Hello,

We sell components under our own label to builders of small assembly and packing machines, and have them made under contract. We need a compact pneumatic angular two-jaw gripper for picking small parts from feeders, 20,000 a year.

It must carry 0.24 kg, held 30 mm out from the jaw hinges, and close with 0.76 N m on each jaw at 0.5 MPa. The jaws should open to at least 25 degrees between them and close at least 10 degrees past parallel. It runs 150 cycles a minute, with no more than a third of each cycle spent moving. The fitter must be able to set the speed at the gripper with a screwdriver.

Air comes from a 5/2 valve at 0.15 to 0.7 MPa; proof pressure is 1.05 MPa. It works indoors at 5 to 50 °C.

Grippers stand close together, so at any jaw angle keep within 60 mm wide, 30 mm thick and 90 mm tall without the user's fingers and air fittings, and under 200 g.

It must fit our brackets, all with M5 screws: two in the base on a 32 x 18.6 mm diagonal, round a 21 mm spigot 1.2 mm high; two in each broad face, 30 mm apart; two in one narrow face, 18.6 mm apart. Fingers are held by two M4 screws 9 mm apart. Air fittings are M5. Our square 4 x 4 mm magnetic switches, which clamp with their own set screw, must tell open from closed.

Our name is on the warranty, so worn seals must be replaceable with ordinary hand tools.

We aim for 18 euros a piece, packed at the factory. The maker is a general precision firm with machining, grinding, presses, moulding and assembly. Its suppliers offer castings, forgings, extrusions, powder-metal parts, rubber goods, sheet work, heat treatment and coatings.

Regards,
Product management

The designer's answer:

**Torque against width**

I start with the grip. A torque of 0.76 N m at 30 mm is 25 N on each finger. With a friction coefficient of only 0.1, two fingers hold 5 N, and 0.24 kg weighs 2.4 N. So if I meet the torque, the payload follows with a factor of two.

The 5/2 valve gives me air on both sides of a piston, and I use it. With a return spring, the arithmetic gets tight. On 15 mm arms the jaws need 2 x 0.76 / 0.015 = 101 N, and seals and pins bring that to about 115 N. A 20 mm piston with an 8 mm stem pulls 0.5 x π/4 x (20² - 8²) = 132 N. That leaves some 17 N for a spring which must overcome about 10 N of seal drag by itself. Double acting it is.

One central piston drives both jaws, so they stay in step. Each jaw is a bell crank hinged 15 mm from the centre, with its arm reaching in to the rod. Rod up opens, rod down closes. The closing torque is lowest with the jaws parallel: 66 N x 15 mm = 0.99 N m before friction. I estimate 0.88 after the seals and pins.

A 16 mm bore with a 6 mm stem pulls only 86 N. It would need arms of about 20 mm. With the same 6 mm of body outside each hinge, the body grows to 52 mm, and the speed valve on one side and an open jaw on the other bring it to about 62 mm against the 60 allowed. A 25 mm bore in a 30 mm body leaves 2.5 mm of wall before any cover seat or circlip groove is cut. So I keep 20 mm.

The brief's angles, 12.5 degrees out and 5 in on each side, need 4.6 mm of stroke. I take 5.8 mm, which gives 16 degrees out and 5.7 in and leaves room for play.

**Two arms on one pin**

The rod's pin moves straight and the arms swing, so the distance from hinge to pin changes by 0.6 mm. Links would absorb that, but they add joints and play. I use an open fork in each arm. A bare pin would slide in the fork under load, so each fork gets a hardened roller, 5.96 mm across in a 6 mm fork.

Both arms have to reach the same pin. I make each 3 mm thick and set it 1.7 mm off centre, so they pass each other with 0.4 mm between. The same jaw turned half round then serves both sides, with one mould.

At 0.7 MPa and fully open, the fork takes 110 / cos 16° = 114 N and the jaw carries 114 x 15.6 = 1.8 N m. The finger is 7.2 x 9.92 mm. In the section through the 4 mm hinge bore, the stress is 1,785 / 71 = 25 MPa; the fork's lower prong sees more, just under 100. If the user grips at the lower finger screw, 15 mm out, the hinge carries about 165 N, or 4.4 MPa on the bore. A bush with a 0.5 mm wall would leave only 1.1 mm of finger beside it, so the jaw's ground bore runs greased on a hardened pin.

The price aim decides the jaw's process. Forty thousand of these, with an offset arm, a fork and bosses, would be slow to mill from bar. I have them metal injection moulded in 420 stainless, then tapped, hardened and ground only on the sides, fork and bore. Moulding asks for draft and even walls, so each side has a pocket, with bosses left for the two M4 threads.

**A body that is mostly extrusion**

The price settles the body too. The switch grooves and outline run the full height, so an extruded 6063-T6 section gives them for nothing, where a solid block would need undercut milling. A die casting would also be cheap, but boring it opens pores into a pressure chamber, and its usual alloys hard anodise poorly. The section is 42 x 27 mm, sawn to 55. The bore is honed, hard anodised and polished for the seals.

Each groove's floor lies 12 mm from the centre, so 2 mm of wall remains beside the bore, and 1.7 mm at a short relief. At proof pressure that sees 1.05 x 10.3 / 1.7 = 6.4 MPa. The piston's 18 mm ring magnet passes 3 mm from the groove floor.

**Stacking the cylinder**

A rod with a head wide enough to hold the pin cannot pass its own 8 mm guide. So I slide the guide onto the stem from below, then a bumper, a plate and the piston, and tighten one M3 screw. This cartridge drops in from above. A rear cover closes the base.

Circlips hold both ends, because pliers remove them; a rolled-in edge would be cheaper but could not be serviced. At proof pressure each end is pushed out with 1.05 x 314 = 330 N, about 12 MPa on the groove's shoulder. The lower circlip sits 1.5 mm back from the base, so the cover's seat doubles as the recess for the bracket's spigot.

The O-rings for the 20 mm bore have to pass wider seats on their way in, and the piston's ring passes the closing air hole too. The bore's mouths and the relief at the closing hole are 20.6 mm with sloping ends, so no ring is cut.

At each end of the stroke a polyurethane ring takes the blow. Its notches let air under the whole face; without them the piston would start from the lower stop on the 137 mm² outside the ring instead of 314.

The rod, piston, guide and rear cover are round, so they are turned from 6061-T6 bar. Hinge pins and rollers are made and ground to size; the rod's cross pin, magnet, bush, circlips and seals are bought.

**Air and speed**

Both M5 ports sit on one narrow face, 16 mm apart, so the hoses leave together. The front port opens straight into the chamber over the piston. The rear one feeds a drilling down to a needle valve and on to the chamber below. That drilling starts in the base and is plugged with a pressed ball. The base screws leave that corner free because they lie on the other diagonal.

At 100 mm/s, two strokes take 2 x 5.8 / 100 = 0.116 s of a 0.4 s cycle. A 2 degree taper in a 1.2 mm orifice opens 0.06 mm² a turn. I estimate 100 mm/s at 3.5 turns. A collar inside the housing stops the needle from being unscrewed under pressure. A nylon patch on its thread holds the setting; a lock nut would first have to be eased with a 5 mm spanner, and the fitter is to need only a screwdriver. The patch is 2 mm long and stays within the housing's thread from shut to fully out.

**Assembly and service**

The order is ball, cartridge, upper circlip, rear cover, lower circlip, jaws, hinge pins with their set screws, then the valve. Taking off the jaws and the upper circlip frees the cartridge upward. The rod seal is trapped behind the pressed bush, so it is replaced together with the guide.

**Check against the brief**

- Closing torque: to be tested. I estimate 0.88 N m against 0.76. This is the thinnest margin: if friction takes more than 23 %, it misses.
- Payload of 0.24 kg: to be tested with the torque; 0.76 N m gives a factor of two at a friction coefficient of 0.1. At 0.15 MPa the grip is too weak for it at that friction. Two fingers then hold about 1.5 N of the 2.4. A data sheet limit of 0.5 MPa for the full load, where the torque is tested, needs the buyer's answer, which isn't in yet; without it, the piston must grow or the finger pads grip better.
- Angles: opening met, 32 degrees against 25. Closing is drawn 11.4 past parallel against 10, but not yet shown. Play costs at most half a degree a jaw. That leaves 0.06 mm at the pin for the length tolerances from body to rod; I have to add these up before release, and thin the rear cover if they come to more.
- Cycle rate and moving time: to be tested; 29 % of the cycle at 100 mm/s.
- Speed set by screwdriver: met, with no other tool. Whether the needle's nylon patch still holds the setting after many adjustments has to be tested. One needle sets both directions, so they cannot be tuned apart, and its bare cone weeps when shut.
- Supply: 0.15 MPa still gives 40 N of closing pull against about 10 N of drag; starting at that pressure is to be tested.
- Proof pressure: to be tested; the stresses are low.
- Temperature: met by nitrile, polyurethane, acetal, nylon and the magnet, which all serve from -20 to 80 °C.
- Size: met, 53.6 mm wide with the needle fully out, 27 thick and 79.2 tall at the worst angle, against 60, 30 and 90.
- Mass: to be tested on the scale; I estimate 180 g.
- Brackets, finger screws and fittings: met. The M5 threads lie 32 x 18.6 mm apart in the base, 30 in the broad faces and 18.6 in the narrow one; the 21 mm recess is 1.5 deep for the 1.2 mm spigot. The M4 threads are 9 apart and the ports M5.
- Switches: the grooves fit; switching is to be tested. They slide in from the base, so they go in before the gripper is bolted to a wide plate.
- Seal replacement: met with pliers, keys, a spanner, a screwdriver and a punch, the rod seal coming as a complete guide.
- Price: not costed, so 18 euros isn't shown; it takes quotes for all pieces, assembly and packing at 20,000 a year. The extruded body, the single moulded jaw and the stock parts serve it.

Two more points stay open. The jaws have no spring, so a part drops if the air fails. The data sheet warns of this, and says that a builder who cannot let the part fall needs a pilot-operated check valve, with a hand vent, in the closing line. Whether that is enough is a question for the buyer; if not, the valve must come with the gripper. The hinges and forks are open and depend on their grease; an endurance run has to give the regreasing interval before release.

design.py (build123d, millimetres) builds the pieces and their assembly, and ends with product, the parts list, where each made piece names the folder of its shop programs. Its other words: bodies: what moves as one, the first standing still; joins: how the copies of a body hold; joints: a tree, each at 0 in the pose drawn; holds_by: the pair that keeps a setting, or hand, or load; flexible: thin and springy; stops: copies that meet at the end of a range; loops: pins that close a linkage; order: each copy with the way it comes from, and how far; show: about six seconds of the product at work; along: threaded on before the wire is fixed; yearly: how many are made in a year; spec: the ratings, loads, sizes and flows of such a product; drives: what moves each axis; tools: tool points with their payload.

FILE: design.py
"""Pneumatic angular two-jaw gripper: 20 mm bore, double acting, with a needle valve for its speed."""
from math import atan, ceil, copysign, cos, degrees, isclose, pi, radians, sin, tan

from build123d import *


# Threads: major diameter, pitch, tap drill
M2_5, M3, M4, M5, M6_FINE = (2.5, 0.45, 2.05), (3, 0.5, 2.5), (4, 0.7, 3.3), (5, 0.8, 4.2), (6, 0.75, 5.2)
EDGE = 0.3  # broken edges, countersinks and lead-ins
FINE_EDGE = 0.2
DRILL_POINT = 118
TAP_LEAD, RUN_OUT = 2.5, 4  # pitches by which tap and drill go past a blind hole's full thread
COAT, HARD_COAT = 0.01, 0.025  # anodising; half grows outward, so it changes a diameter or a width by this much

# Body: an extruded section
BODY_W, BODY_T, BODY_H, CORNER = 42, 27, 55, 1
BAND_W, BAND_DEPTH, BAND_SLOPE = 20, 0.3, 0.4
MOUTH_W, MOUTH_X, MOUTH_R = 5.4, 17.8, 0.4  # groove in each narrow face for a square 4 x 4 magnetic switch, slid in from the base
LIP_GAP, LIP_X, LIP_LAND = 3.2, 17.3, 0.5  # the switch's set screw lifts it against these lips
GROOVE_W, GROOVE_X, GROOVE_FLOOR, GROOVE_R = 4.4, 16.2, 12, 1
SLOT_W, SLOT_DEPTH = 10, 13
RECESS_D = 22
PIVOT_X, PIVOT_Z, PIN_D = 15, 50, 4
SET_SCREW_Y, SET_SCREW_L = 10, 3
FRONT_X, FRONT_Z = 15, 28.5  # M5 mounting threads in both broad faces
SIDE_Y, SIDE_Z = 9.3, 35  # M5 mounting threads in the narrow face without the valve
BASE_X, BASE_Y = 16, 9.3  # M5 mounting threads on a diagonal of the base
FRONT_DEPTH, SIDE_DEPTH, BASE_DEPTH, PORT_DEPTH, SET_SCREW_DEPTH = 8.5, 8, 10, 5, 5  # of full thread

# Cylinder
BORE_D, LOCATING_D = 20, 21  # each cover seals in the bore, its flange in a seat; the lower seat is also the locating recess
SEAT_D = LOCATING_D + 2 * HARD_COAT  # in the middle of H9 after anodising
CLIP_GROOVE_D, CLIP_GROOVE_W, CLIP_T = 22, 1.1, 1  # DIN 472 for a 21 bore
CLIP_BACK, CLIP_END, CLIP_LUG, CLIP_EYE, CLIP_GAP = 2.4, 1.4, 4.2, 2, 26
LOCATING_DEPTH, COVER_FLANGE_T, GUIDE_FLANGE_T = 1.5, 0.9, 6.5
RELIEF_D, RELIEF_W, SEAL_LEAD = 20.6, 2, 1  # the bore's mouths and its relief at the air way clear the free O-rings
SHOULDER = (SEAT_D - RELIEF_D) / 2  # at 45 degrees; it stops a cover's flange
CLIP_PLAY = 0.1  # end play that lets the circlips seat; the air presses both covers out against them
COVER_Z = LOCATING_DEPTH + CLIP_T
GUIDE_Z, GUIDE_H, RECESS_Z, RECESS_LEAD = 26, 10.5, 39, 1.2
UPPER_CLIP_Z = GUIDE_Z + GUIDE_H
CLIP_GROOVES_Z = (LOCATING_DEPTH, UPPER_CLIP_Z + CLIP_T - CLIP_GROOVE_W)
BORE_ENDS_Z = (COVER_Z + COVER_FLANGE_T + CLIP_PLAY, UPPER_CLIP_Z - GUIDE_FLANGE_T - CLIP_PLAY)

# Air ways
PORT_Y, PORT_Z = 8, 21.5  # M5 x 0.8 ports: the front one closes, the rear one opens
VALVE_Z = 7
VALVE_THREAD_DEPTH, VALVE_DEPTH = 8.2, 9.5  # for a bottoming tap
VALVE_GLAND_D, VALVE_GLAND_W, VALVE_SINK_D = 6.2, 1.3, 6.5
AIRWAY_D, AIRWAY_DEPTH = 1.8, 16.6  # from the closing port into the bore's relief
ORIFICE_D, ORIFICE_DEPTH = 1.2, 11.3  # the needle's seat
SCALLOP_D, SCALLOP_W, SCALLOP_AT = 10, 1.5, (-5.5, 6, VALVE_Z)  # cut from the bore out to the orifice
RISER_X, RISER_D, RISER_DEPTH = 14, 2.3, 20.5  # from the opening port down to the needle
BALL_D, BALL_Z = 2.5, 1.5  # plugs the riser in the base
BALL_SEAT_D, BALL_SEAT_DEPTH = BALL_D - 0.03, 3  # reamed

# Jaw: origin on the pivot, finger along z, arm toward -x
OPEN_ANGLE = 16
FINGER_T, FINGER_L, JAW_W = 7.2, 29, SLOT_W - 0.08
HEEL, HEEL_R, FINGER_R = 5.3, 3, 0.5
LEAD, LEAD_ANGLE = 0.35, 30  # lead-in round both sides of the finger
FINGER_HOLES_Z = (15, 24)  # M4 threads for the user's fingers
POCKET_W, POCKET_TOP, POCKET_R, WEB_T, BOSS_D, HUB_D = 4.3, 27.4, 0.3, 3.6, 8, 9
MARK_D, MARK_DEPTH, WEB_MARK_Z = 2.4, 0.3, 8  # ejector pads on the bosses and the web
ARM_L, ARM_H, ARM_T, ARM_Y, ARM_R, GUSSET, ROOT_R = 17.5, 11.4, 3, 1.7, 1.5, 3.3, 0.6
FORK_W, FORK_X, FORK_LEAD, ARM_FOOT = 6, 14, 0.4, 3.6
DRAFT, POCKET_DRAFT = 0.5, 1
PIN_PLAY, PIVOT_PIN_L = 0.03, BODY_T - 0.2  # the jaw's hardened, ground bore runs greased on the hardened pin
ROLLER_D, ROLLER_L = FORK_W - 0.04, 3.3

# Piston rod: origin on its shoulder
STROKE = 5.8  # takes each jaw from 16 degrees out to 5.7 in
ROD_D, ROD_PLAY, ROD_LEAD = 8, 0.07, 0.8  # 0.045 of play is left after hard anodising
HEAD_D, HEAD_SLOT_W, HEAD_EDGE, ROD_OVER_PIN = 13.6, 7, 0.5, 4.7
HEAD_AF = 11  # two flats, past which the upper circlip's lugs go down
HEAD_H, HEAD_SLOT_DEPTH, ROD_PIN_Z = 15, 12.5, 29.8
ROD_L = ROD_PIN_Z + ROD_OVER_PIN
CROSS_PIN_D, CROSS_PIN_L, CROSS_PIN_LEAD = 4, 12, 0.6  # a stock ISO 8734 dowel, hardened because the rollers run on it
CROSS_PIN_SUNK, CROSS_SINK_D = 1.2, 4.8  # the pin's end lies this far below the front cheek
CROSS_HOLE_D = CROSS_PIN_D - 0.02  # reamed H7 through both cheeks in one pass: 0.012 to 0.032 tight on the m6 pin
ROLLER_BORE = CROSS_PIN_D + PIN_PLAY
SPIGOT_D, SPIGOT_L, SPIGOT_PLAY, ROD_THREAD_DEPTH = 6, 3.3, 0.04, 6.5

# Piston and what it carries
PISTON_D, PISTON_T, PISTON_H, PISTON_HUB_D, SOCKET_DEPTH = 19.7, 6.5, 9.5, 11.8, 3
WEAR_Z, WEAR_W, WEAR_ROOT_D, WEAR_PLAY, WEAR_GAP = 0.8, 2, 18, 0.08, 1
PISTON_SEAL, PISTON_SEAL_Z, PISTON_SEAL_W = (17, 1.5), 3.6, 1.9  # O-ring bore and cord
PISTON_SEAL_ROOT_D = 17.3  # the ring is stretched onto it, and the bore squeezes its cord by a tenth
SPIGOT_SEAL = (4, 1.1)  # larger than the socket, so that it stays there
SCREW_L, SCREW_HOLE_D, SCREW_SINK_D, SCREW_SINK = 10, 3.4, 6, 3.2
MAGNET_D, MAGNET_BORE, MAGNET_T = 18, 12, 2
WASHER_T, WASHER_BORE = 1.2, 11.5  # stretched onto the hub over the magnet, which it keeps there
PLATE_T, PLATE_BORE = 1.2, 6.2
BUMPER_D, BUMPER_BORE, BUMPER_T, BUMPER_SINK_D, BUMPER_LIP = 15, 7.7, 1.5, 9, 0.7
VENT_W, VENT_DEPTH = 1.2, 0.3  # let the air onto the whole piston while it lies on a bumper

# Covers
COVER_PLAY = 0.1  # on flange and spigot, before anodising
COVER_SEAL, COVER_SEAL_W, COVER_SEAL_Z, GUIDE_SEAL_Z = (18, 1.2), 1.5, 1.8, 0.8
COVER_PEG_D, COVER_PEG_H = 8.6, 1.2  # the bumper's lip snaps under the peg's head
GUIDE_BUSH_D, GUIDE_BUSH_L, BUSH_PRESS = 14, 6, 0.03
GUIDE_BUSH_BORE = ROD_D + BUSH_PRESS  # as sold; it closes to size as the bush is pressed in
GUIDE_BORE, ROD_SEAL_D, ROD_SEAL_H = 8.4, 12, 2.8
ROD_SEAL_W, ROD_SEAL_MOUTH_D, ROD_SEAL_LEAD = 3.4, 12.5, 0.5  # an open pocket, which the bush closes
ROD_SEAL_TOP = GUIDE_BUSH_L + ROD_SEAL_W

# Needle valve: origin on the body's face, z outward
HEX_AF, HEX_H, HEX_TURN = 7, 2, 12
SHANK_L, SHANK_EDGE, VALVE_NECK_D, VALVE_SEAL = 7, 0.5, 4.7, (4.5, 1)
NEEDLE_BORE, NEEDLE_BORE_Z, NEEDLE_LEAD = 3.5, -2.1, 0.8
NEEDLE_TOP, NEEDLE_SLOT_W, NEEDLE_SLOT_DEPTH = 5.8, 0.5, 0.8
NOSE_D, NOSE_L = 1.9, 1  # the slotted end is plain
NEEDLE_IN, NEEDLE_OUT = 3.5 * M2_5[1], M2_5[1]  # travel to the seat, and until the collar meets the housing
COLLAR_D, COLLAR_LAND, NEEDLE_SEAL, NEEDLE_SEAL_W = 3.4, 0.6, (2, 1), 1.3
# The plated taper meters 0.06 mm2 a turn: 30 mm/s at one turn, 100 at 3.5, 130 at 4.5. A 45 degree cone behind it shuts on the seat.
STEM_D, TAPER_D, TAPER_L, TAPER = 2.4, ORIFICE_D - 0.01, 2.4, 2
COLLAR_TOP = NEEDLE_BORE_Z - NEEDLE_OUT
NEEDLE_SEAL_Z = COLLAR_TOP - COLLAR_LAND - NEEDLE_SEAL_W
NECK_D, NECK_L = 1.9, 0.9  # thread relief over the collar

# Heights of the moving group with the jaws open
CROSS_PIN_Z = PIVOT_Z + round(PIVOT_X * tan(radians(OPEN_ANGLE)), 2)
ROD_Z = CROSS_PIN_Z - ROD_PIN_Z
PISTON_Z = ROD_Z - PLATE_T - PISTON_H
COVER_T = PISTON_Z - STROKE - BUMPER_T - COVER_Z
SWING = OPEN_ANGLE + degrees(atan((PIVOT_Z + STROKE - CROSS_PIN_Z) / PIVOT_X))

ON_BASE = (Align.CENTER, Align.CENTER, Align.MIN)
HANGING = (Align.CENTER, Align.CENTER, Align.MAX)


def half_section(points):
    """The half section of a round piece, from (radius, z) corners."""
    with BuildSketch(Plane.XZ) as section:
        Polygon(*points, align=None)
    return section.sketch


def point_length(d):
    return d / 2 / tan(radians(DRILL_POINT / 2))


def tap_depth(thread, depth):
    return depth + TAP_LEAD * thread[1]


def drill_depth(thread, depth):
    return depth + RUN_OUT * thread[1]


def drilling(d, depth):
    """What a drill takes out below z = 0."""
    with BuildPart() as hole:
        revolve(half_section([(0, 0), (0, -depth - point_length(d)), (d / 2, -depth), (d / 2, 0)]), Axis.Z)
    return hole.part


def tapping(thread, depth, drilled=None):
    """What drill, countersink and tap take out below z = 0."""
    r, tapped = thread[0] / 2, tap_depth(thread, depth)
    with BuildPart() as hole:
        revolve(half_section([(0, 0), (0, -tapped), (r, -tapped), (r, -EDGE), (r + EDGE, 0)]), Axis.Z)
        add(drilling(thread[2], drilled or drill_depth(thread, depth)))
    return hole.part


def on_narrow_face(side, y, z):
    return Plane((side * BODY_W / 2, y, z), x_dir=(0, 0, 1), z_dir=(side, 0, 0)).location


def on_broad_face(side, x, z):
    return Plane((x, side * BODY_T / 2, z), x_dir=(0, 0, 1), z_dir=(0, side, 0)).location


def on_base(x, y):
    return Location((x, y, 0), (180, 0, 0))


def body_section():
    """The extruded outline: chamfered corners, a band in each broad face, a switch groove in each narrow one."""
    x, y = BODY_W / 2, BODY_T / 2
    with BuildSketch() as section:
        Polygon((0, 0), (GROOVE_FLOOR, 0), (GROOVE_FLOOR, GROOVE_W / 2), (GROOVE_X, GROOVE_W / 2),
                (LIP_X - LIP_LAND, LIP_GAP / 2), (LIP_X, LIP_GAP / 2), (MOUTH_X, MOUTH_W / 2), (x, MOUTH_W / 2),
                (x, y - CORNER), (x - CORNER, y), ((BAND_W + BAND_SLOPE) / 2, y),
                ((BAND_W - BAND_SLOPE) / 2, y - BAND_DEPTH), (0, y - BAND_DEPTH), align=None)
        fillet(section.vertices().sort_by_distance((GROOVE_FLOOR, GROOVE_W / 2, 0))[0], GROOVE_R)
        fillet(section.vertices().sort_by_distance((x, MOUTH_W / 2, 0))[0], MOUTH_R)
        mirror(about=Plane.XZ)
        mirror(about=Plane.YZ)
    return section.sketch


def bore_mouth(z, inward):
    """From a cover's seat over its shoulder and the O-ring's lead-in into the bore."""
    return [(SEAT_D / 2, z - inward * SHOULDER), (RELIEF_D / 2, z), (BORE_D / 2, z + inward * SEAL_LEAD)]


def upper_bore():
    """Top recess, the rod guide's seat and the mouth of the bore, from the top down."""
    recess = RECESS_D / 2
    return [(recess + EDGE, BODY_H), (recess, BODY_H - EDGE), (recess, RECESS_Z + RECESS_LEAD), (SEAT_D / 2, RECESS_Z),
            *bore_mouth(BORE_ENDS_Z[1], -1)]


def bore_relief():
    """Takes the piston's seal past the closing air way untouched, from the top down."""
    top, foot = PORT_Z + RELIEF_W / 2, PORT_Z - RELIEF_W / 2
    return [(BORE_D / 2, top + SEAL_LEAD), (RELIEF_D / 2, top), (RELIEF_D / 2, foot), (BORE_D / 2, foot - SEAL_LEAD)]


def lower_bore():
    """Locating recess, the rear cover's seat and the mouth of the bore, from the base up."""
    return [(SEAT_D / 2 + EDGE, 0), (SEAT_D / 2, EDGE), *bore_mouth(BORE_ENDS_Z[0], 1)]


def slot_entries(part, length, width):
    """The four upright edges at the ends of a slot along x."""
    return part.edges().filter_by(Axis.Z).filter_by(
        lambda edge: isclose(abs(edge.center().X), length / 2) and isclose(abs(edge.center().Y), width / 2))


def make_body():
    with BuildPart() as body:
        extrude(body_section(), BODY_H)
        # jaw slot with its lead-ins, and broken edges round both ends
        with Locations((0, 0, BODY_H)):
            Box(BODY_W, SLOT_W, SLOT_DEPTH, align=HANGING, mode=Mode.SUBTRACT)
        chamfer(slot_entries(body, BODY_W, SLOT_W), EDGE)
        ends = body.edges().group_by(Axis.Z)
        chamfer(ends[0] + ends[-1], FINE_EDGE)
        # cylinder, cover seats and circlip grooves
        revolve(half_section([(0, 0), *lower_bore(), *bore_relief()[::-1], *upper_bore()[::-1], (0, BODY_H)]), Axis.Z, mode=Mode.SUBTRACT)
        with Locations(*[(0, 0, z) for z in CLIP_GROOVES_Z]):
            Cylinder(CLIP_GROOVE_D / 2, CLIP_GROOVE_W, align=ON_BASE, mode=Mode.SUBTRACT)
        # pivot holes and their set screws
        with Locations(*[on_broad_face(side, x, PIVOT_Z) for side in (-1, 1) for x in (-PIVOT_X, PIVOT_X)]):
            CounterSinkHole(PIN_D / 2, PIN_D / 2 + EDGE, BODY_T / 2, 90)
        with Locations(*[on_narrow_face(side, SET_SCREW_Y, PIVOT_Z) for side in (-1, 1)]):
            add(tapping(M3, SET_SCREW_DEPTH), mode=Mode.SUBTRACT)
        # mounting threads
        with Locations(*[on_broad_face(side, x, FRONT_Z) for side in (-1, 1) for x in (-FRONT_X, FRONT_X)]):
            add(tapping(M5, FRONT_DEPTH, BODY_T / 2), mode=Mode.SUBTRACT)
        with Locations(*[on_narrow_face(1, y, SIDE_Z) for y in (-SIDE_Y, SIDE_Y)]):
            add(tapping(M5, SIDE_DEPTH), mode=Mode.SUBTRACT)
        with Locations(on_base(-BASE_X, -BASE_Y), on_base(BASE_X, BASE_Y)):
            add(tapping(M5, BASE_DEPTH), mode=Mode.SUBTRACT)
        # ports, valve chamber and air ways
        with Locations(*[on_narrow_face(-1, y, PORT_Z) for y in (-PORT_Y, PORT_Y)]):
            add(tapping(M5, PORT_DEPTH, VALVE_DEPTH), mode=Mode.SUBTRACT)
        with Locations(on_narrow_face(-1, PORT_Y, VALVE_Z)):
            CounterBoreHole(M6_FINE[0] / 2, VALVE_GLAND_D / 2, VALVE_GLAND_W, VALVE_THREAD_DEPTH)
            CounterSinkHole(M6_FINE[2] / 2, VALVE_SINK_D / 2, VALVE_DEPTH, 90)
            with Locations((0, 0, -VALVE_DEPTH)):
                CounterSinkHole(ORIFICE_D / 2, ORIFICE_D / 2 + EDGE, ORIFICE_DEPTH - VALVE_DEPTH, 90)
        with Locations(SCALLOP_AT):
            Cylinder(SCALLOP_D / 2, SCALLOP_W, mode=Mode.SUBTRACT)
        with Locations(on_narrow_face(-1, -PORT_Y, PORT_Z)):
            add(drilling(AIRWAY_D, AIRWAY_DEPTH), mode=Mode.SUBTRACT)
        with Locations(on_base(-RISER_X, PORT_Y)):
            add(drilling(RISER_D, RISER_DEPTH), mode=Mode.SUBTRACT)
            CounterSinkHole(BALL_SEAT_D / 2, BALL_D / 2 + FINE_EDGE, BALL_SEAT_DEPTH, 90)
    return body.part


PARTING = Plane.XZ.offset(-ARM_Y)  # the jaw's mould parts along the middle of the arm


def pocket_core():
    """What the mould leaves hollow in the finger's -y side, round the two bosses and the hub."""
    with BuildPart() as core:
        with BuildSketch(Plane.XZ.offset(SLOT_W / 2 + 1)):
            Rectangle(POCKET_W, POCKET_TOP, align=(Align.CENTER, Align.MIN))
        extrude(amount=-(SLOT_W / 2 + 1 - WEB_T / 2), taper=POCKET_DRAFT)
        with BuildSketch(Plane.XZ):
            Circle(HUB_D / 2)
        extrude(amount=SLOT_W, taper=POCKET_DRAFT, mode=Mode.SUBTRACT)
        with Locations(*[(0, 0, z) for z in FINGER_HOLES_Z]):
            Cylinder(BOSS_D / 2, FINGER_T, rotation=(0, 90, 0), mode=Mode.SUBTRACT)
        fillet(core.edges() - core.edges().group_by(Axis.Y)[0], POCKET_R)
    return core.part


def jaw_moulding(width, fork_w, bore_d):
    """The moulded shape of a jaw; its sides, fork and pivot bore are ground to size."""
    with BuildPart() as jaw:
        # arm with its gusset
        with BuildSketch(PARTING) as arm:
            Polygon((-ARM_L, -ARM_H / 2), (0, -ARM_FOOT), (0, (ARM_H + FINGER_T) / 2 + GUSSET),
                    (-FINGER_T / 2 - GUSSET, ARM_H / 2), (-ARM_L, ARM_H / 2), align=None)
            tip, knee, _ = arm.vertices().group_by(Axis.X)
            fillet(tip + knee, ARM_R)
        extrude(amount=ARM_T / 2, both=True)
        sides = jaw.edges().group_by(Axis.Y)
        fillet((sides[0] + sides[-1]).filter_by_position(Axis.X, -ARM_L - EDGE, -EDGE), EDGE)
        # blend all round its root, on a pad just inside the finger
        with Locations((0, ARM_Y, FINE_EDGE - HEEL)):
            Box(FINGER_T / 2 - 0.1, ARM_T + 3 * ROOT_R, FINGER_L, align=(Align.MAX, Align.CENTER, Align.MIN))
        pad = jaw.faces().filter_by(Axis.X).filter_by(lambda face: face.inner_wires())[0]
        fillet(pad.inner_wires()[0].edges(), ROOT_R)
        # fork, with a lead-in for the roller
        with BuildSketch(PARTING):
            with Locations((-ARM_L, 0)):
                SlotCenterToCenter(2 * (ARM_L - FORK_X), fork_w)
                RegularPolygon(fork_w / 2 + FORK_LEAD, 4)
        extrude(amount=ARM_T, both=True, mode=Mode.SUBTRACT)
        # finger, drafted both ways from the parting
        with BuildSketch(PARTING) as finger:
            with Locations((0, -HEEL)):
                Rectangle(FINGER_T, FINGER_L + HEEL, align=(Align.CENTER, Align.MIN))
            heel = (FINGER_T / 2, -HEEL, 0)
            fillet(finger.vertices().sort_by_distance(heel)[1:], FINGER_R)
            fillet(finger.vertices().sort_by_distance(heel)[0], HEEL_R)
        extrude(amount=JAW_W / 2 - LEAD + ARM_Y, taper=DRAFT)
        extrude(finger.sketch, amount=ARM_Y + LEAD - JAW_W / 2, taper=DRAFT)
        flanks = jaw.faces().filter_by(Axis.Y).sort_by(Axis.Y)
        for flank in (flanks[0], flanks[-1]):
            extrude(flank, amount=LEAD + (width - JAW_W) / 2, taper=LEAD_ANGLE)
        # a pocket in each side, and the ejector pads in one
        core = pocket_core()
        add([core, core.mirror(Plane.XZ)], mode=Mode.SUBTRACT)
        for across, heights in ((BOSS_D, FINGER_HOLES_Z), (WEB_T, [WEB_MARK_Z])):
            with BuildSketch(Plane.XZ.offset(across / 2 - MARK_DEPTH)):
                with Locations(*[(0, z) for z in heights]):
                    Circle(MARK_D / 2)
            extrude(amount=2 * MARK_DEPTH, mode=Mode.SUBTRACT)
        # pivot bore
        with Locations(*[Location((0, side * width / 2, 0), (-side * 90, 0, 0)) for side in (-1, 1)]):
            CounterSinkHole(bore_d / 2, PIN_D / 2 + EDGE, width / 2, 90)
    return jaw.part


def make_jaw():
    with BuildPart() as jaw:
        add(jaw_moulding(JAW_W, FORK_W, PIN_D))
        with Locations(*[Location((side * FINGER_T / 2, 0, z), (0, side * 90, 0)) for side in (-1, 1) for z in FINGER_HOLES_Z]):
            CounterSinkHole(M4[0] / 2, M4[0] / 2 + EDGE, FINGER_T / 2, 90)
    return jaw.part


def ring(outer, bore, height, edge=0.0, bore_edge=0.0):
    """A plain ring standing on z = 0."""
    with BuildPart() as part:
        with BuildSketch():
            Circle(outer / 2)
            Circle(bore / 2, mode=Mode.SUBTRACT)
        extrude(amount=height)
        for size, which in ((edge, -1), (bore_edge, 0)):
            if size:
                chamfer(part.edges().filter_by(GeomType.CIRCLE).group_by(SortBy.RADIUS)[which], size)
    return part.part


def pin_outline(d, length, edge, lead):
    """A diameter with a lead-in at both ends."""
    return [(d / 2 - edge, 0), (d / 2, lead), (d / 2, length - lead), (d / 2 - edge, length)]


def pin(d, length, edge, lead):
    with BuildPart() as part:
        revolve(half_section([(0, 0), *pin_outline(d, length, edge, lead), (0, length)]), Axis.Z)
    return part.part


def make_pivot_pin():
    return pin(PIN_D - PIN_PLAY, PIVOT_PIN_L, EDGE, EDGE)


def make_cross_pin():
    """ISO 8734, type A."""
    return pin(CROSS_PIN_D, CROSS_PIN_L, FINE_EDGE, CROSS_PIN_LEAD)


def make_roller():
    return ring(ROLLER_D, ROLLER_BORE, ROLLER_L, EDGE, EDGE)


def rod_outline():
    """Spigot, stem and head, from the piston's end up."""
    spigot, stem, head, neck = (SPIGOT_D - SPIGOT_PLAY) / 2, (ROD_D - ROD_PLAY) / 2, HEAD_D / 2, ROD_L - HEAD_H
    return [(spigot - EDGE, -SPIGOT_L), (spigot, EDGE - SPIGOT_L), (spigot, 0), (stem - FINE_EDGE, 0), (stem, ROD_LEAD),
            (stem, neck), (head - EDGE, neck), (head, neck + EDGE), (head, ROD_L - HEAD_EDGE), (head - HEAD_EDGE, ROD_L)]


def make_piston_rod():
    with BuildPart() as rod:
        revolve(half_section([(0, -SPIGOT_L), *rod_outline(), (0, ROD_L)]), Axis.Z)
        with Locations((0, 0, ROD_L)):
            Box(HEAD_AF, 2 * HEAD_D, ROD_L + SPIGOT_L, align=HANGING, mode=Mode.INTERSECT)
            Box(HEAD_D, HEAD_SLOT_W, HEAD_SLOT_DEPTH, align=HANGING, mode=Mode.SUBTRACT)
        chamfer(slot_entries(rod, HEAD_AF, HEAD_SLOT_W), EDGE)
        with Locations(*[Location((0, side * HEAD_D / 2, ROD_PIN_Z), (-side * 90, 0, 0)) for side in (-1, 1)]):
            CounterSinkHole(CROSS_HOLE_D / 2, CROSS_SINK_D / 2, HEAD_D / 2, 90)
        with Locations(Location((0, 0, -SPIGOT_L), (180, 0, 0))):
            add(tapping(M3, ROD_THREAD_DEPTH), mode=Mode.SUBTRACT)
    return rod.part


def groove(root_d, mouth_d, z, width):
    """The section of a ring groove that starts at z."""
    with BuildSketch(Plane.XZ) as section:
        with Locations(((root_d + mouth_d) / 4, z + width / 2)):
            Rectangle(abs(mouth_d - root_d) / 2, width)
    return section.sketch


def make_piston():
    with BuildPart() as piston:
        Cylinder(PISTON_D / 2, PISTON_T, align=ON_BASE)
        chamfer(piston.edges().filter_by(GeomType.CIRCLE), EDGE)
        Cylinder(PISTON_HUB_D / 2, PISTON_H, align=ON_BASE)
        with Locations((0, 0, PISTON_H)):
            Hole(SPIGOT_D / 2, SOCKET_DEPTH)
        chamfer(piston.edges().group_by(Axis.Z)[-1], EDGE)
        with Locations(on_base(0, 0)):
            CounterBoreHole(SCREW_HOLE_D / 2, SCREW_SINK_D / 2, SCREW_SINK)
        revolve(groove(WEAR_ROOT_D, BORE_D, WEAR_Z, WEAR_W), Axis.Z, mode=Mode.SUBTRACT)
        revolve(groove(PISTON_SEAL_ROOT_D, BORE_D, PISTON_SEAL_Z, PISTON_SEAL_W), Axis.Z, mode=Mode.SUBTRACT)
    return piston.part


def make_magnet():
    return ring(MAGNET_D, MAGNET_BORE, MAGNET_T, FINE_EDGE, FINE_EDGE)


def make_magnet_washer():
    return ring(MAGNET_D, WASHER_BORE, WASHER_T)


def make_magnet_plate():
    return ring(MAGNET_D, PLATE_BORE, PLATE_T)


def make_bumper():
    with BuildPart() as bumper:
        Cylinder(BUMPER_D / 2, BUMPER_T, align=ON_BASE)
        with Locations((0, 0, BUMPER_T)):
            CounterBoreHole(BUMPER_BORE / 2, BUMPER_SINK_D / 2, BUMPER_T - BUMPER_LIP)
            with PolarLocations(BUMPER_D / 2, 4):
                Box(BUMPER_D / 2, VENT_W, VENT_DEPTH, align=HANGING, mode=Mode.SUBTRACT)
    return bumper.part


def make_wear_ring():
    with BuildPart() as band:
        add(ring(BORE_D - WEAR_PLAY, WEAR_ROOT_D, WEAR_W - 2 * WEAR_PLAY))
        with Locations((BORE_D / 2, 0, 0)):
            Box(BORE_D / 2, WEAR_GAP, 3 * WEAR_W, mode=Mode.SUBTRACT)
    return band.part


def cover_outline(inner, step, outer):
    """Spigot and flange of a cover, from the face in the cylinder to the face on the circlip."""
    spigot, flange, way = (BORE_D - COVER_PLAY) / 2, (SEAT_D - COVER_PLAY) / 2, copysign(1, outer - inner)
    return [(spigot - EDGE, inner), (spigot, inner + way * EDGE), (spigot, step), (flange - SHOULDER, step),
            (flange, step + way * SHOULDER), (flange, outer - way * FINE_EDGE), (flange - FINE_EDGE, outer)]


def guide_outline():
    return cover_outline(0, GUIDE_H - GUIDE_FLANGE_T, GUIDE_H)


def guide_bore():
    """Bush seat, seal pocket and the lip that backs the seal, from the cylinder's side up."""
    seat, pocket, lip = GUIDE_BUSH_D / 2, ROD_SEAL_D / 2, GUIDE_BORE / 2
    return [(seat + EDGE, 0), (seat, EDGE), (seat, GUIDE_BUSH_L), (ROD_SEAL_MOUTH_D / 2, GUIDE_BUSH_L),
            (pocket, GUIDE_BUSH_L + ROD_SEAL_LEAD), (pocket, ROD_SEAL_TOP), (lip, ROD_SEAL_TOP), (lip, GUIDE_H - EDGE), (lip + EDGE, GUIDE_H)]


def make_rod_guide():
    with BuildPart() as guide:
        revolve(half_section([*guide_outline(), *guide_bore()[::-1]]), Axis.Z)
        revolve(groove(COVER_SEAL[0], BORE_D, GUIDE_SEAL_Z, COVER_SEAL_W), Axis.Z, mode=Mode.SUBTRACT)
    return guide.part


def make_guide_bush():
    return ring(GUIDE_BUSH_D + BUSH_PRESS, GUIDE_BUSH_BORE, GUIDE_BUSH_L, EDGE, EDGE)


def make_rod_seal(lip=0.4, flare=0.15, heel_play=0.05):
    """A U-cup with its lips toward the pressure, drawn free: they flare into rod and groove."""
    inner, outer, hollow = ROD_D / 2, ROD_SEAL_D / 2, ROD_SEAL_H / 2
    middle = (inner + outer) / 2
    with BuildPart() as seal:
        revolve(half_section([(inner - flare, lip), (inner, 0), (inner + lip, 0), (middle - lip / 2, hollow), (middle + lip / 2, hollow),
                              (outer - lip, 0), (outer, 0), (outer + flare, lip), (outer - heel_play, ROD_SEAL_H),
                              (inner + heel_play, ROD_SEAL_H)]), Axis.Z)
    return seal.part


def rear_cover_outline():
    return cover_outline(COVER_T, COVER_FLANGE_T, 0)


def make_rear_cover():
    with BuildPart() as cover:
        revolve(half_section([(0, 0), *rear_cover_outline()[::-1], (0, COVER_T)]), Axis.Z)
        # peg for the bumper
        Cylinder(COVER_PEG_D / 2, COVER_T + COVER_PEG_H, align=ON_BASE)
        chamfer(cover.edges().group_by(Axis.Z)[-1], EDGE)
        revolve(groove(BUMPER_BORE, BUMPER_SINK_D, COVER_T, BUMPER_LIP), Axis.Z, mode=Mode.SUBTRACT)
        # O-ring groove
        revolve(groove(COVER_SEAL[0], BORE_D, COVER_SEAL_Z, COVER_SEAL_W), Axis.Z, mode=Mode.SUBTRACT)
    return cover.part


def make_circlip():
    """DIN 472, as it lies in its groove, with the gap toward -x."""
    outer = CLIP_GROOVE_D / 2
    lug_r = (CLIP_LUG - (CLIP_GROOVE_D - LOCATING_D) / 2) / 2
    eyes = PolarLocations(outer - CLIP_LUG + lug_r, 2, 180 - CLIP_GAP, 2 * CLIP_GAP, endpoint=True).locations
    with BuildPart() as clip:
        with BuildSketch():
            Circle(outer)
            with Locations(((CLIP_END - CLIP_BACK) / 2, 0)):
                Circle(outer - (CLIP_BACK + CLIP_END) / 2, mode=Mode.SUBTRACT)
            reach = 2 * outer * tan(radians(CLIP_GAP))
            Polygon((0, 0), (-2 * outer, reach), (-2 * outer, -reach), align=None, mode=Mode.SUBTRACT)
            with Locations(*eyes):
                Circle(lug_r)
                Circle(CLIP_EYE / 2, mode=Mode.SUBTRACT)
        extrude(amount=CLIP_T)
    return clip.part


def hexagon_outline(af, height):
    """The turned outline that chamfers a hexagon's corners at 30 degrees."""
    flat, corner = af / 2 - 0.05, 0.6 * af
    drop = (corner - flat) * tan(radians(30))
    return [(flat, 0), (corner, drop), (corner, height - drop), (flat, height)]


def hexagon(af, height):
    with BuildPart() as part:
        with BuildSketch():
            RegularPolygon(af / 2, 6, major_radius=False)
        extrude(amount=height)
        revolve(half_section([(0, 0), *hexagon_outline(af, height), (0, height)]), Axis.Z, mode=Mode.INTERSECT)
    return part.part


def housing_bore():
    """The bore in which the needle's O-ring slides, from its lead-in outward."""
    bore = NEEDLE_BORE / 2
    return [(bore + EDGE, -SHANK_L), (bore, NEEDLE_LEAD - SHANK_L), (bore, NEEDLE_BORE_Z)]


def make_valve_housing():
    with BuildPart() as housing:
        add(hexagon(HEX_AF, HEX_H))
        Cylinder(M6_FINE[0] / 2, SHANK_L, align=HANGING)
        chamfer(housing.edges().group_by(Axis.Z)[0], SHANK_EDGE)
        revolve(groove(VALVE_NECK_D, VALVE_GLAND_D, -VALVE_GLAND_W, VALVE_GLAND_W), Axis.Z, mode=Mode.SUBTRACT)
        Hole(M2_5[0] / 2)
        revolve(half_section([(0, -SHANK_L), *housing_bore(), (0, NEEDLE_BORE_Z)]), Axis.Z, mode=Mode.SUBTRACT)
    return housing.part


def needle_outline():
    """Taper, shut-off cone, stem, collar, thread and nose, from the tip out."""
    apex = NEEDLE_IN - VALVE_DEPTH - EDGE - ORIFICE_D / 2
    root, stem, thread, nose = TAPER_D / 2, STEM_D / 2, M2_5[0] / 2, NOSE_D / 2
    collar_foot, nose_foot = NEEDLE_SEAL_Z - COLLAR_LAND, NEEDLE_TOP - NOSE_L
    return [(root - TAPER_L * tan(radians(TAPER)), apex + root - TAPER_L), (root, apex + root), (stem, apex + stem),
            (stem, collar_foot), (COLLAR_D / 2, collar_foot), (COLLAR_D / 2, COLLAR_TOP), (thread, COLLAR_TOP),
            (thread, nose_foot - FINE_EDGE), (nose, nose_foot), (nose, NEEDLE_TOP - FINE_EDGE), (nose - FINE_EDGE, NEEDLE_TOP)]


def make_needle():
    outline = needle_outline()
    with BuildPart() as needle:
        revolve(half_section([(0, outline[0][1]), *outline, (0, NEEDLE_TOP)]), Axis.Z)
        revolve(groove(NEEDLE_SEAL[0], NEEDLE_BORE, NEEDLE_SEAL_Z, NEEDLE_SEAL_W), Axis.Z, mode=Mode.SUBTRACT)
        revolve(groove(NECK_D, NEEDLE_BORE, COLLAR_TOP, NECK_L), Axis.Z, mode=Mode.SUBTRACT)
        with Locations((0, 0, NEEDLE_TOP)):
            Box(2 * M2_5[0], NEEDLE_SLOT_W, NEEDLE_SLOT_DEPTH, align=HANGING, mode=Mode.SUBTRACT)
    return needle.part


def make_set_screw(key=1.5):
    """ISO 4026 M3."""
    with BuildPart() as screw:
        Cylinder(M3[0] / 2, SET_SCREW_L, align=HANGING)
        chamfer(screw.edges().group_by(Axis.Z)[0], 0.4)
        with BuildSketch():
            RegularPolygon(key / 2, 6, major_radius=False)
        extrude(amount=-key, mode=Mode.SUBTRACT)
    return screw.part


def make_piston_screw(head_d=5.5, head_h=3, key=2.5):
    """ISO 4762 M3."""
    with BuildPart() as screw:
        Cylinder(head_d / 2, head_h, align=ON_BASE)
        Cylinder(M3[0] / 2, SCREW_L, align=HANGING)
        ends = screw.edges().group_by(Axis.Z)
        chamfer(ends[0] + ends[-1], EDGE)
        with BuildSketch(Plane.XY.offset(head_h)):
            RegularPolygon(key / 2, 6, major_radius=False)
        extrude(amount=-head_h / 2, mode=Mode.SUBTRACT)
    return screw.part


def make_ball():
    with BuildPart() as ball:
        Sphere(BALL_D / 2)
    return ball.part


def make_o_ring(bore, cord):
    with BuildPart() as o_ring:
        Torus((bore + cord) / 2, cord / 2)
    return o_ring.part


LEFT_JAW = Location((-PIVOT_X, 0, PIVOT_Z), (0, -OPEN_ANGLE, 180))
RIGHT_JAW = Location((PIVOT_X, 0, PIVOT_Z), (0, OPEN_ANGLE, 0))
VALVE = on_narrow_face(-1, PORT_Y, VALVE_Z)


def along_y(x, y, z, length):
    """Lays a piece that stands on z = 0 along y, with its middle at the point."""
    return Location((x, y + length / 2, z), (90, 0, 0))

if __name__ == "__main__":
    jaw, pivot_pin, set_screw = make_jaw(), make_pivot_pin(), make_set_screw()
    roller, bumper, circlip, cover_seal = make_roller(), make_bumper(), make_circlip(), make_o_ring(*COVER_SEAL)
    assembly = Compound(children=[
        Location((0, 0, 0)) * make_body(),  # Body-1
        LEFT_JAW * jaw,  # Jaw-1
        RIGHT_JAW * jaw,  # Jaw-2
        *[along_y(x, 0, PIVOT_Z, PIVOT_PIN_L) * pivot_pin for x in (-PIVOT_X, PIVOT_X)],  # Pivot pin
        *[Location((side * (PIVOT_X + (PIN_D - PIN_PLAY) / 2 + SET_SCREW_L), SET_SCREW_Y, PIVOT_Z), (0, side * 90, 0)) * set_screw for side in (-1, 1)],  # Set screw
        Location((0, 0, ROD_Z)) * make_piston_rod(),  # Piston rod-1
        along_y(0, CROSS_PIN_SUNK - (HEAD_D - CROSS_PIN_L) / 2, CROSS_PIN_Z, CROSS_PIN_L) * make_cross_pin(),  # Cross pin-1
        *[along_y(0, y, CROSS_PIN_Z, ROLLER_L) * roller for y in (-ARM_Y, ARM_Y)],  # Roller
        Location((0, 0, PISTON_Z)) * make_piston(),  # Piston-1
        Location((0, 0, PISTON_Z + SCREW_SINK), (180, 0, 0)) * make_piston_screw(),  # Piston screw-1
        Location((0, 0, PISTON_Z + PISTON_SEAL_Z + PISTON_SEAL_W / 2)) * make_o_ring(PISTON_SEAL_ROOT_D, PISTON_SEAL[1]),  # Piston seal-1
        Location((0, 0, PISTON_Z + WEAR_Z)) * make_wear_ring(),  # Wear ring-1
        Location((0, 0, ROD_Z - (SPIGOT_L + PLATE_T + SOCKET_DEPTH) / 2)) * make_o_ring(*SPIGOT_SEAL),  # Spigot O-ring-1
        Location((0, 0, PISTON_Z + PISTON_T + MAGNET_T)) * make_magnet_washer(),  # Magnet washer-1
        Location((0, 0, PISTON_Z + PISTON_T)) * make_magnet(),  # Magnet-1
        Location((0, 0, PISTON_Z + PISTON_H)) * make_magnet_plate(),  # Magnet plate-1
        *[Location((0, 0, z)) * bumper for z in (COVER_Z + COVER_T, ROD_Z)],  # Bumper
        Location((0, 0, GUIDE_Z)) * make_rod_guide(),  # Rod guide-1
        Location((0, 0, GUIDE_Z)) * make_guide_bush(),  # Guide bush-1
        Location((0, 0, GUIDE_Z + ROD_SEAL_TOP - ROD_SEAL_H)) * make_rod_seal(),  # Rod seal-1
        Location((0, 0, COVER_Z)) * make_rear_cover(),  # Rear cover-1
        *[Location((0, 0, z + COVER_SEAL_W / 2)) * cover_seal for z in (COVER_Z + COVER_SEAL_Z, GUIDE_Z + GUIDE_SEAL_Z)],  # Cover O-ring
        *[Location((0, 0, z)) * circlip for z in (LOCATING_DEPTH, UPPER_CLIP_Z)],  # Circlip
        Location((-RISER_X, PORT_Y, BALL_Z)) * make_ball(),  # Ball-1
        VALVE * Location((0, 0, 0), (0, 0, HEX_TURN)) * make_valve_housing(),  # Valve housing-1
        VALVE * Location((0, 0, -VALVE_GLAND_W / 2)) * make_o_ring(*VALVE_SEAL),  # Valve O-ring-1
        VALVE * Location((0, 0, 0), (0, 0, 45)) * make_needle(),  # Needle-1
        VALVE * Location((0, 0, NEEDLE_SEAL_Z + NEEDLE_SEAL_W / 2)) * make_o_ring(*NEEDLE_SEAL),  # Needle O-ring-1
    ])


def thread(size, male, start, end):
    return {"male": male, "d": size[0], "pitch": size[1], "from": start, "to": end}


def o_ring(size):
    return {"bought": f"ORING {size[0]}x{size[1]}", "material": "rubber NBR", "finish": "black rubber"}


def grip_point(place):
    return list((place * Location((-FINGER_T / 2, 0, FINGER_HOLES_Z[1]))).position)


def jaw_steps(n, side):
    """A jaw comes in from its side; the last stretch is along its fork."""
    fork = [side * 4 * cos(radians(OPEN_ANGLE)), 0, -4 * sin(radians(OPEN_ANGLE))]
    return [{"put": [f"Jaw-{n}"], "path": [fork, [side * 25, 0, 0]]},
            {"put": [f"Pivot pin-{n}"], "from": FRONT, "travel": 30},
            {"put": [f"Set screw-{n}"], "from": [side, 0, 0], "travel": 8}]


UP, DOWN, LEFT, RIGHT, FRONT = [0, 0, 1], [0, 0, -1], [-1, 0, 0], [1, 0, 0], [0, -1, 0]
RATED_MPA, TOP_MPA, PROOF_MPA = 0.5, 0.7, 1.05
CLOSING_AREA = pi / 4 * (BORE_D ** 2 - ROD_D ** 2)
TOP_GRIP = round(TOP_MPA * pi / 8 * BORE_D ** 2 * PIVOT_X / FINGER_HOLES_Z[1])  # N on a finger; the opening force, taken for closing too
VALVE_AT = [-BODY_W / 2, PORT_Y, VALVE_Z]
NEEDLE_SHUT, NEEDLE_WIDE = round(-360 * NEEDLE_IN / M2_5[1]), round(360 * NEEDLE_OUT / M2_5[1])

product = {
    "name": "Pneumatic angular two-jaw gripper, 20 mm bore",
    "yearly": 20000,
    "pieces": {
        "Body": {"folder": "body", "material": "aluminium 6063-T6", "finish": "anodised aluminium",
                 "threads": [thread(M6_FINE, False, [VALVE_GLAND_W - BODY_W / 2, PORT_Y, VALVE_Z], [VALVE_THREAD_DEPTH - BODY_W / 2, PORT_Y, VALVE_Z])]},
        "Jaw": {"folder": "jaw", "material": "stainless steel 420", "finish": "steel"},
        "Pivot pin": {"folder": "pivot_pin", "material": "bearing steel 100Cr6", "finish": "blackened steel"},
        "Piston rod": {"folder": "piston_rod", "material": "aluminium 6061-T6", "finish": "anodised aluminium"},
        "Roller": {"folder": "roller", "material": "bearing steel 100Cr6", "finish": "steel"},
        "Piston": {"folder": "piston", "material": "aluminium 6061-T6", "finish": "aluminium"},
        "Magnet washer": {"folder": "magnet_washer", "material": "rubber NBR", "finish": "black rubber"},
        "Magnet plate": {"folder": "magnet_plate", "material": "aluminium 5052-H32", "finish": "aluminium"},
        "Bumper": {"folder": "bumper", "material": "TPU", "finish": "#d8b45a plastic"},
        "Rod guide": {"folder": "rod_guide", "material": "aluminium 6061-T6", "finish": "anodised aluminium"},
        "Rear cover": {"folder": "rear_cover", "material": "aluminium 6061-T6", "finish": "anodised aluminium"},
        "Valve housing": {"folder": "valve_housing", "material": "brass C360", "finish": "nickel",
                          "threads": [thread(M6_FINE, True, [0, 0, -VALVE_GLAND_W], [0, 0, -SHANK_L]),
                                      thread(M2_5, False, [0, 0, HEX_H], [0, 0, NEEDLE_BORE_Z])]},
        # A nylon patch, fused onto the needle's thread from z = -0.5 to 1.5, holds the setting; it never leaves the housing's thread.
        "Needle": {"folder": "needle", "material": "brass C360", "finish": "nickel",
                   "threads": [thread(M2_5, True, [0, 0, NEEDLE_TOP - NOSE_L], [0, 0, COLLAR_TOP + NECK_L])]},
        "Set screw": {"bought": f"ISO4026 M3x{SET_SCREW_L}", "finish": "stainless steel"},
        "Piston screw": {"bought": f"ISO4762 M3x{SCREW_L}"},
        "Cross pin": {"bought": f"hardened dowel pin ISO 8734 A {CROSS_PIN_D} x {CROSS_PIN_L}", "material": "bearing steel 100Cr6",
                      "finish": "blackened steel", "grams": 1.2},
        "Circlip": {"bought": "internal circlip DIN 472 21 x 1", "material": "spring steel", "finish": "nickel", "grams": 1, "flexible": True},
        "Ball": {"bought": f"BALL {BALL_D}", "finish": "stainless steel"},
        "Magnet": {"bought": "NdFeB ring magnet 18 x 12 x 2, axial", "finish": "nickel", "grams": 2.1},
        "Guide bush": {"bought": "oil-filled sintered bronze bush 8 x 14 x 6", "material": "sintered bronze", "finish": "bronze", "grams": 4.1},
        "Wear ring": {"bought": "split piston wear ring 20 x 18 x 2", "material": "acetal (POM)", "finish": "white plastic", "grams": 0.2, "flexible": True},
        "Rod seal": {"bought": "pneumatic U-cup rod seal 8 x 12 x 2.8, NBR", "material": "rubber NBR", "finish": "black rubber", "grams": 0.2},
        "Piston seal": o_ring(PISTON_SEAL),
        "Spigot O-ring": o_ring(SPIGOT_SEAL),
        "Cover O-ring": o_ring(COVER_SEAL),
        "Valve O-ring": o_ring(VALVE_SEAL),
        "Needle O-ring": o_ring(NEEDLE_SEAL),
    },
    "bodies": {
        "body": ["Body-1"],
        "piston": ["Piston rod-1", "Cross pin-1", "Piston-1", "Piston screw-1", "Piston seal-1", "Wear ring-1",
                   "Spigot O-ring-1", "Magnet washer-1", "Magnet-1", "Magnet plate-1", "Bumper-2"],
        "left roller": ["Roller-1"],
        "right roller": ["Roller-2"],
        "left jaw": ["Jaw-1"],
        "right jaw": ["Jaw-2"],
        "needle": ["Needle-1", "Needle O-ring-1"],
    },
    "joins": [
        ["Cross pin-1", "Piston rod-1", "press"], ["Guide bush-1", "Rod guide-1", "press"], ["Ball-1", "Body-1", "press"],
        ["Bumper-1", "Rear cover-1", "snap"],
        ["Bumper-2", "Piston rod-1", "press"],  # stretched onto the stem, and captive between plate and bush
        ["Magnet washer-1", "Piston-1", "press"],
        # thread locker, which a key or spanner undoes; 0.9 N m on the piston screw and 0.5 on the others
        ["Piston screw-1", "Piston rod-1", "glue"], *[[copy, "Body-1", "glue"] for copy in ("Set screw-1", "Set screw-2", "Valve housing-1")],
    ],
    "joints": [
        {"name": "piston", "type": "slide", "on": "body", "moves": "piston", "at": [0, 0, GUIDE_Z + GUIDE_BUSH_L / 2], "axis": UP, "range": [-STROKE, 0]},
        *[{"name": name, "type": "hinge", "on": "piston", "moves": name, "at": [0, side * ARM_Y, CROSS_PIN_Z], "axis": FRONT}
          for name, side in (("left roller", -1), ("right roller", 1))],
        {"name": "left jaw", "type": "hinge", "on": "body", "moves": "left jaw", "at": [-PIVOT_X, 0, PIVOT_Z], "axis": [0, 1, 0], "range": [0, SWING]},
        {"name": "right jaw", "type": "hinge", "on": "body", "moves": "right jaw", "at": [PIVOT_X, 0, PIVOT_Z], "axis": FRONT, "range": [0, SWING]},
        {"name": "needle", "type": "screw", "on": "body", "moves": "needle", "at": VALVE_AT, "axis": LEFT, "pitch": M2_5[1],
         "range": [NEEDLE_SHUT, NEEDLE_WIDE], "holds_by": ["Needle-1", "Valve housing-1"]},  # by the nylon patch
    ],
    "loops": [
        {"type": "slot", "between": [f"{name} jaw", f"{name} roller"], "at": [0, side * ARM_Y, CROSS_PIN_Z], "axis": FRONT,
         "along": [-side * cos(radians(OPEN_ANGLE)), 0, sin(radians(OPEN_ANGLE))]}
        for name, side in (("left", -1), ("right", 1))
    ],
    "stops": [
        {"joint": "piston", "at": 0, "between": ["Bumper-2", "Guide bush-1"]},
        {"joint": "piston", "at": -STROKE, "between": ["Piston-1", "Bumper-1"]},
        {"joint": "needle", "at": NEEDLE_SHUT, "between": ["Needle-1", "Body-1"]},
        {"joint": "needle", "at": NEEDLE_WIDE, "between": ["Needle-1", "Valve housing-1"]},
    ],
    # Supply: air at 0.15 to 0.7 MPa from the machine's 5/2 valve; the gripper has no wires or boards.
    # Closing: front port, air way, chamber over the piston. Opening: rear port, riser, needle, air way, chamber under it.
    # Rated by the closing pull before seal drag; the opening push is 157 N, and 220 at full pressure
    "drives": [{"joint": "piston", "by": ["Body-1", "Piston-1"], "rated": round(RATED_MPA * CLOSING_AREA),
                "peak": round(TOP_MPA * CLOSING_AREA), "speed": 100, "brake": False}],
    "tools": [{"on": "Jaw-2", "at": grip_point(RIGHT_JAW), "payload_kg": 0.24}],  # both jaws share the part; all of it is put on one
    # Bore, stem, seals, pins, rollers and forks are coated with lithium grease, NLGI 2, as they go in.
    "order": [
        {"put": ["Body-1"]},
        {"put": ["Ball-1"], "from": DOWN, "travel": 6},
        # The rod lies on its rear cheek, held by its flats, and the rollers are stacked on that cheek.
        # A forked spacer in the slot centres them and backs the front cheek; a stepped punch presses the pin through to its depth.
        {"group": "rod", "steps": [
            {"put": ["Piston rod-1"]},
            {"put": ["Roller-2"], "from": LEFT, "travel": 12},
            {"put": ["Roller-1"], "from": LEFT, "travel": 12},
            {"put": ["Cross pin-1"], "from": FRONT, "travel": 16}]},
        {"group": "guide", "steps": [
            {"put": ["Rod guide-1"]},
            {"put": ["Rod seal-1"], "from": DOWN, "travel": 12},
            {"put": ["Guide bush-1"], "from": DOWN, "travel": 8},
            {"put": ["Cover O-ring-2"], "from": DOWN, "travel": 6}]},
        {"group": "piston", "steps": [
            {"put": ["Piston-1"]},
            {"put": ["Piston seal-1"], "from": UP, "travel": 10},
            {"put": ["Wear ring-1"], "from": DOWN, "travel": 6},
            {"put": ["Spigot O-ring-1"], "from": UP, "travel": 6},
            {"put": ["Magnet-1"], "from": UP, "travel": 6},
            {"put": ["Magnet washer-1"], "from": UP, "travel": 6}]},
        # The rod stands on its head, and each piece is lowered onto its stem or spigot.
        {"group": "cartridge", "steps": [
            {"put": ["@rod"]},
            {"put": ["@guide"], "from": DOWN, "travel": 20},
            {"put": ["Bumper-2"], "from": DOWN, "travel": 8},
            {"put": ["Magnet plate-1"], "from": DOWN, "travel": 6},
            {"put": ["@piston"], "from": DOWN, "travel": 6},
            {"put": ["Piston screw-1"], "from": DOWN, "travel": 16}]},
        # A sleeve pushes the guide down to its shoulder; a blade through both slots lines the head up with the jaw slot.
        {"put": ["@cartridge"], "from": UP, "travel": 45},
        {"put": ["Circlip-2"], "from": UP, "travel": 25},
        {"group": "cover", "steps": [
            {"put": ["Rear cover-1"]},
            {"put": ["Cover O-ring-1"], "from": UP, "travel": 6},
            {"put": ["Bumper-1"], "from": UP, "travel": 6}]},
        {"put": ["@cover"], "from": DOWN, "travel": 12},
        {"put": ["Circlip-1"], "from": DOWN, "travel": 6},
        *jaw_steps(1, -1),
        *jaw_steps(2, 1),
        {"group": "needle", "steps": [{"put": ["Needle-1"]}, {"put": ["Needle O-ring-1"], "from": RIGHT, "travel": 10}]},
        {"group": "valve", "steps": [
            {"put": ["Valve housing-1"]},
            {"put": ["Valve O-ring-1"], "from": RIGHT, "travel": 8},
            {"put": ["@needle"], "from": RIGHT, "travel": 14}]},
        {"put": ["@valve"], "from": LEFT, "travel": 12},
    ],
    "show": [
        {"move": {"piston": -STROKE}, "seconds": 1.5},
        {"move": {"piston": 0}, "seconds": 1.2},
        {"move": {"piston": PIVOT_Z - CROSS_PIN_Z}, "seconds": 1},
        {"move": {"piston": 0}, "seconds": 0.9},
        {"move": {"piston": -STROKE}, "seconds": 0.7},
        {"move": {"piston": 0}, "seconds": 0.7},
    ],
    "spec": {
        "grams": 180,
        "mates": [["Body-1", "M5"], ["Jaw-1", "M4"], ["Jaw-2", "M4"]],
        # 132 N less about 10 of drag from the greased seals, halved, on arms of 15, less the pins, is about 880 N mm on each jaw
        # the closing rating is 760 on each; one piston drives both, so both are put on the left jaw
        "work": [{"drive": "piston", "by": "fluid", "out": "left jaw", "travel": 20, "newtons": 2 * 760, "rated": round(RATED_MPA * CLOSING_AREA)}],
        "size": [None, 27.6, 78.7],
        "loads": [{"in": "Body-1", "bar": 10 * PROOF_MPA},
                  *[{"on": copy, "newtons": TOP_GRIP, "way": way, "at": grip_point(place)}
                    for copy, way, place in (("Jaw-1", LEFT, LEFT_JAW), ("Jaw-2", RIGHT, RIGHT_JAW))]],
        "flows": [
            # the needle is a throttle: its bare cone still weeps when shut
            {"of": "air", "bar": 10 * TOP_MPA, "in": [1 - BODY_W / 2, PORT_Y, PORT_Z], "out": [0, 0, PISTON_Z - STROKE / 2],
             "open": {"needle": 0}, "shut": {"needle": NEEDLE_SHUT}},
            {"of": "air", "bar": 10 * TOP_MPA, "in": [1 - BODY_W / 2, -PORT_Y, PORT_Z], "out": [(BORE_D + BUMPER_D) / 4, 0, GUIDE_Z - BUMPER_T / 2]},
        ],
    },
}
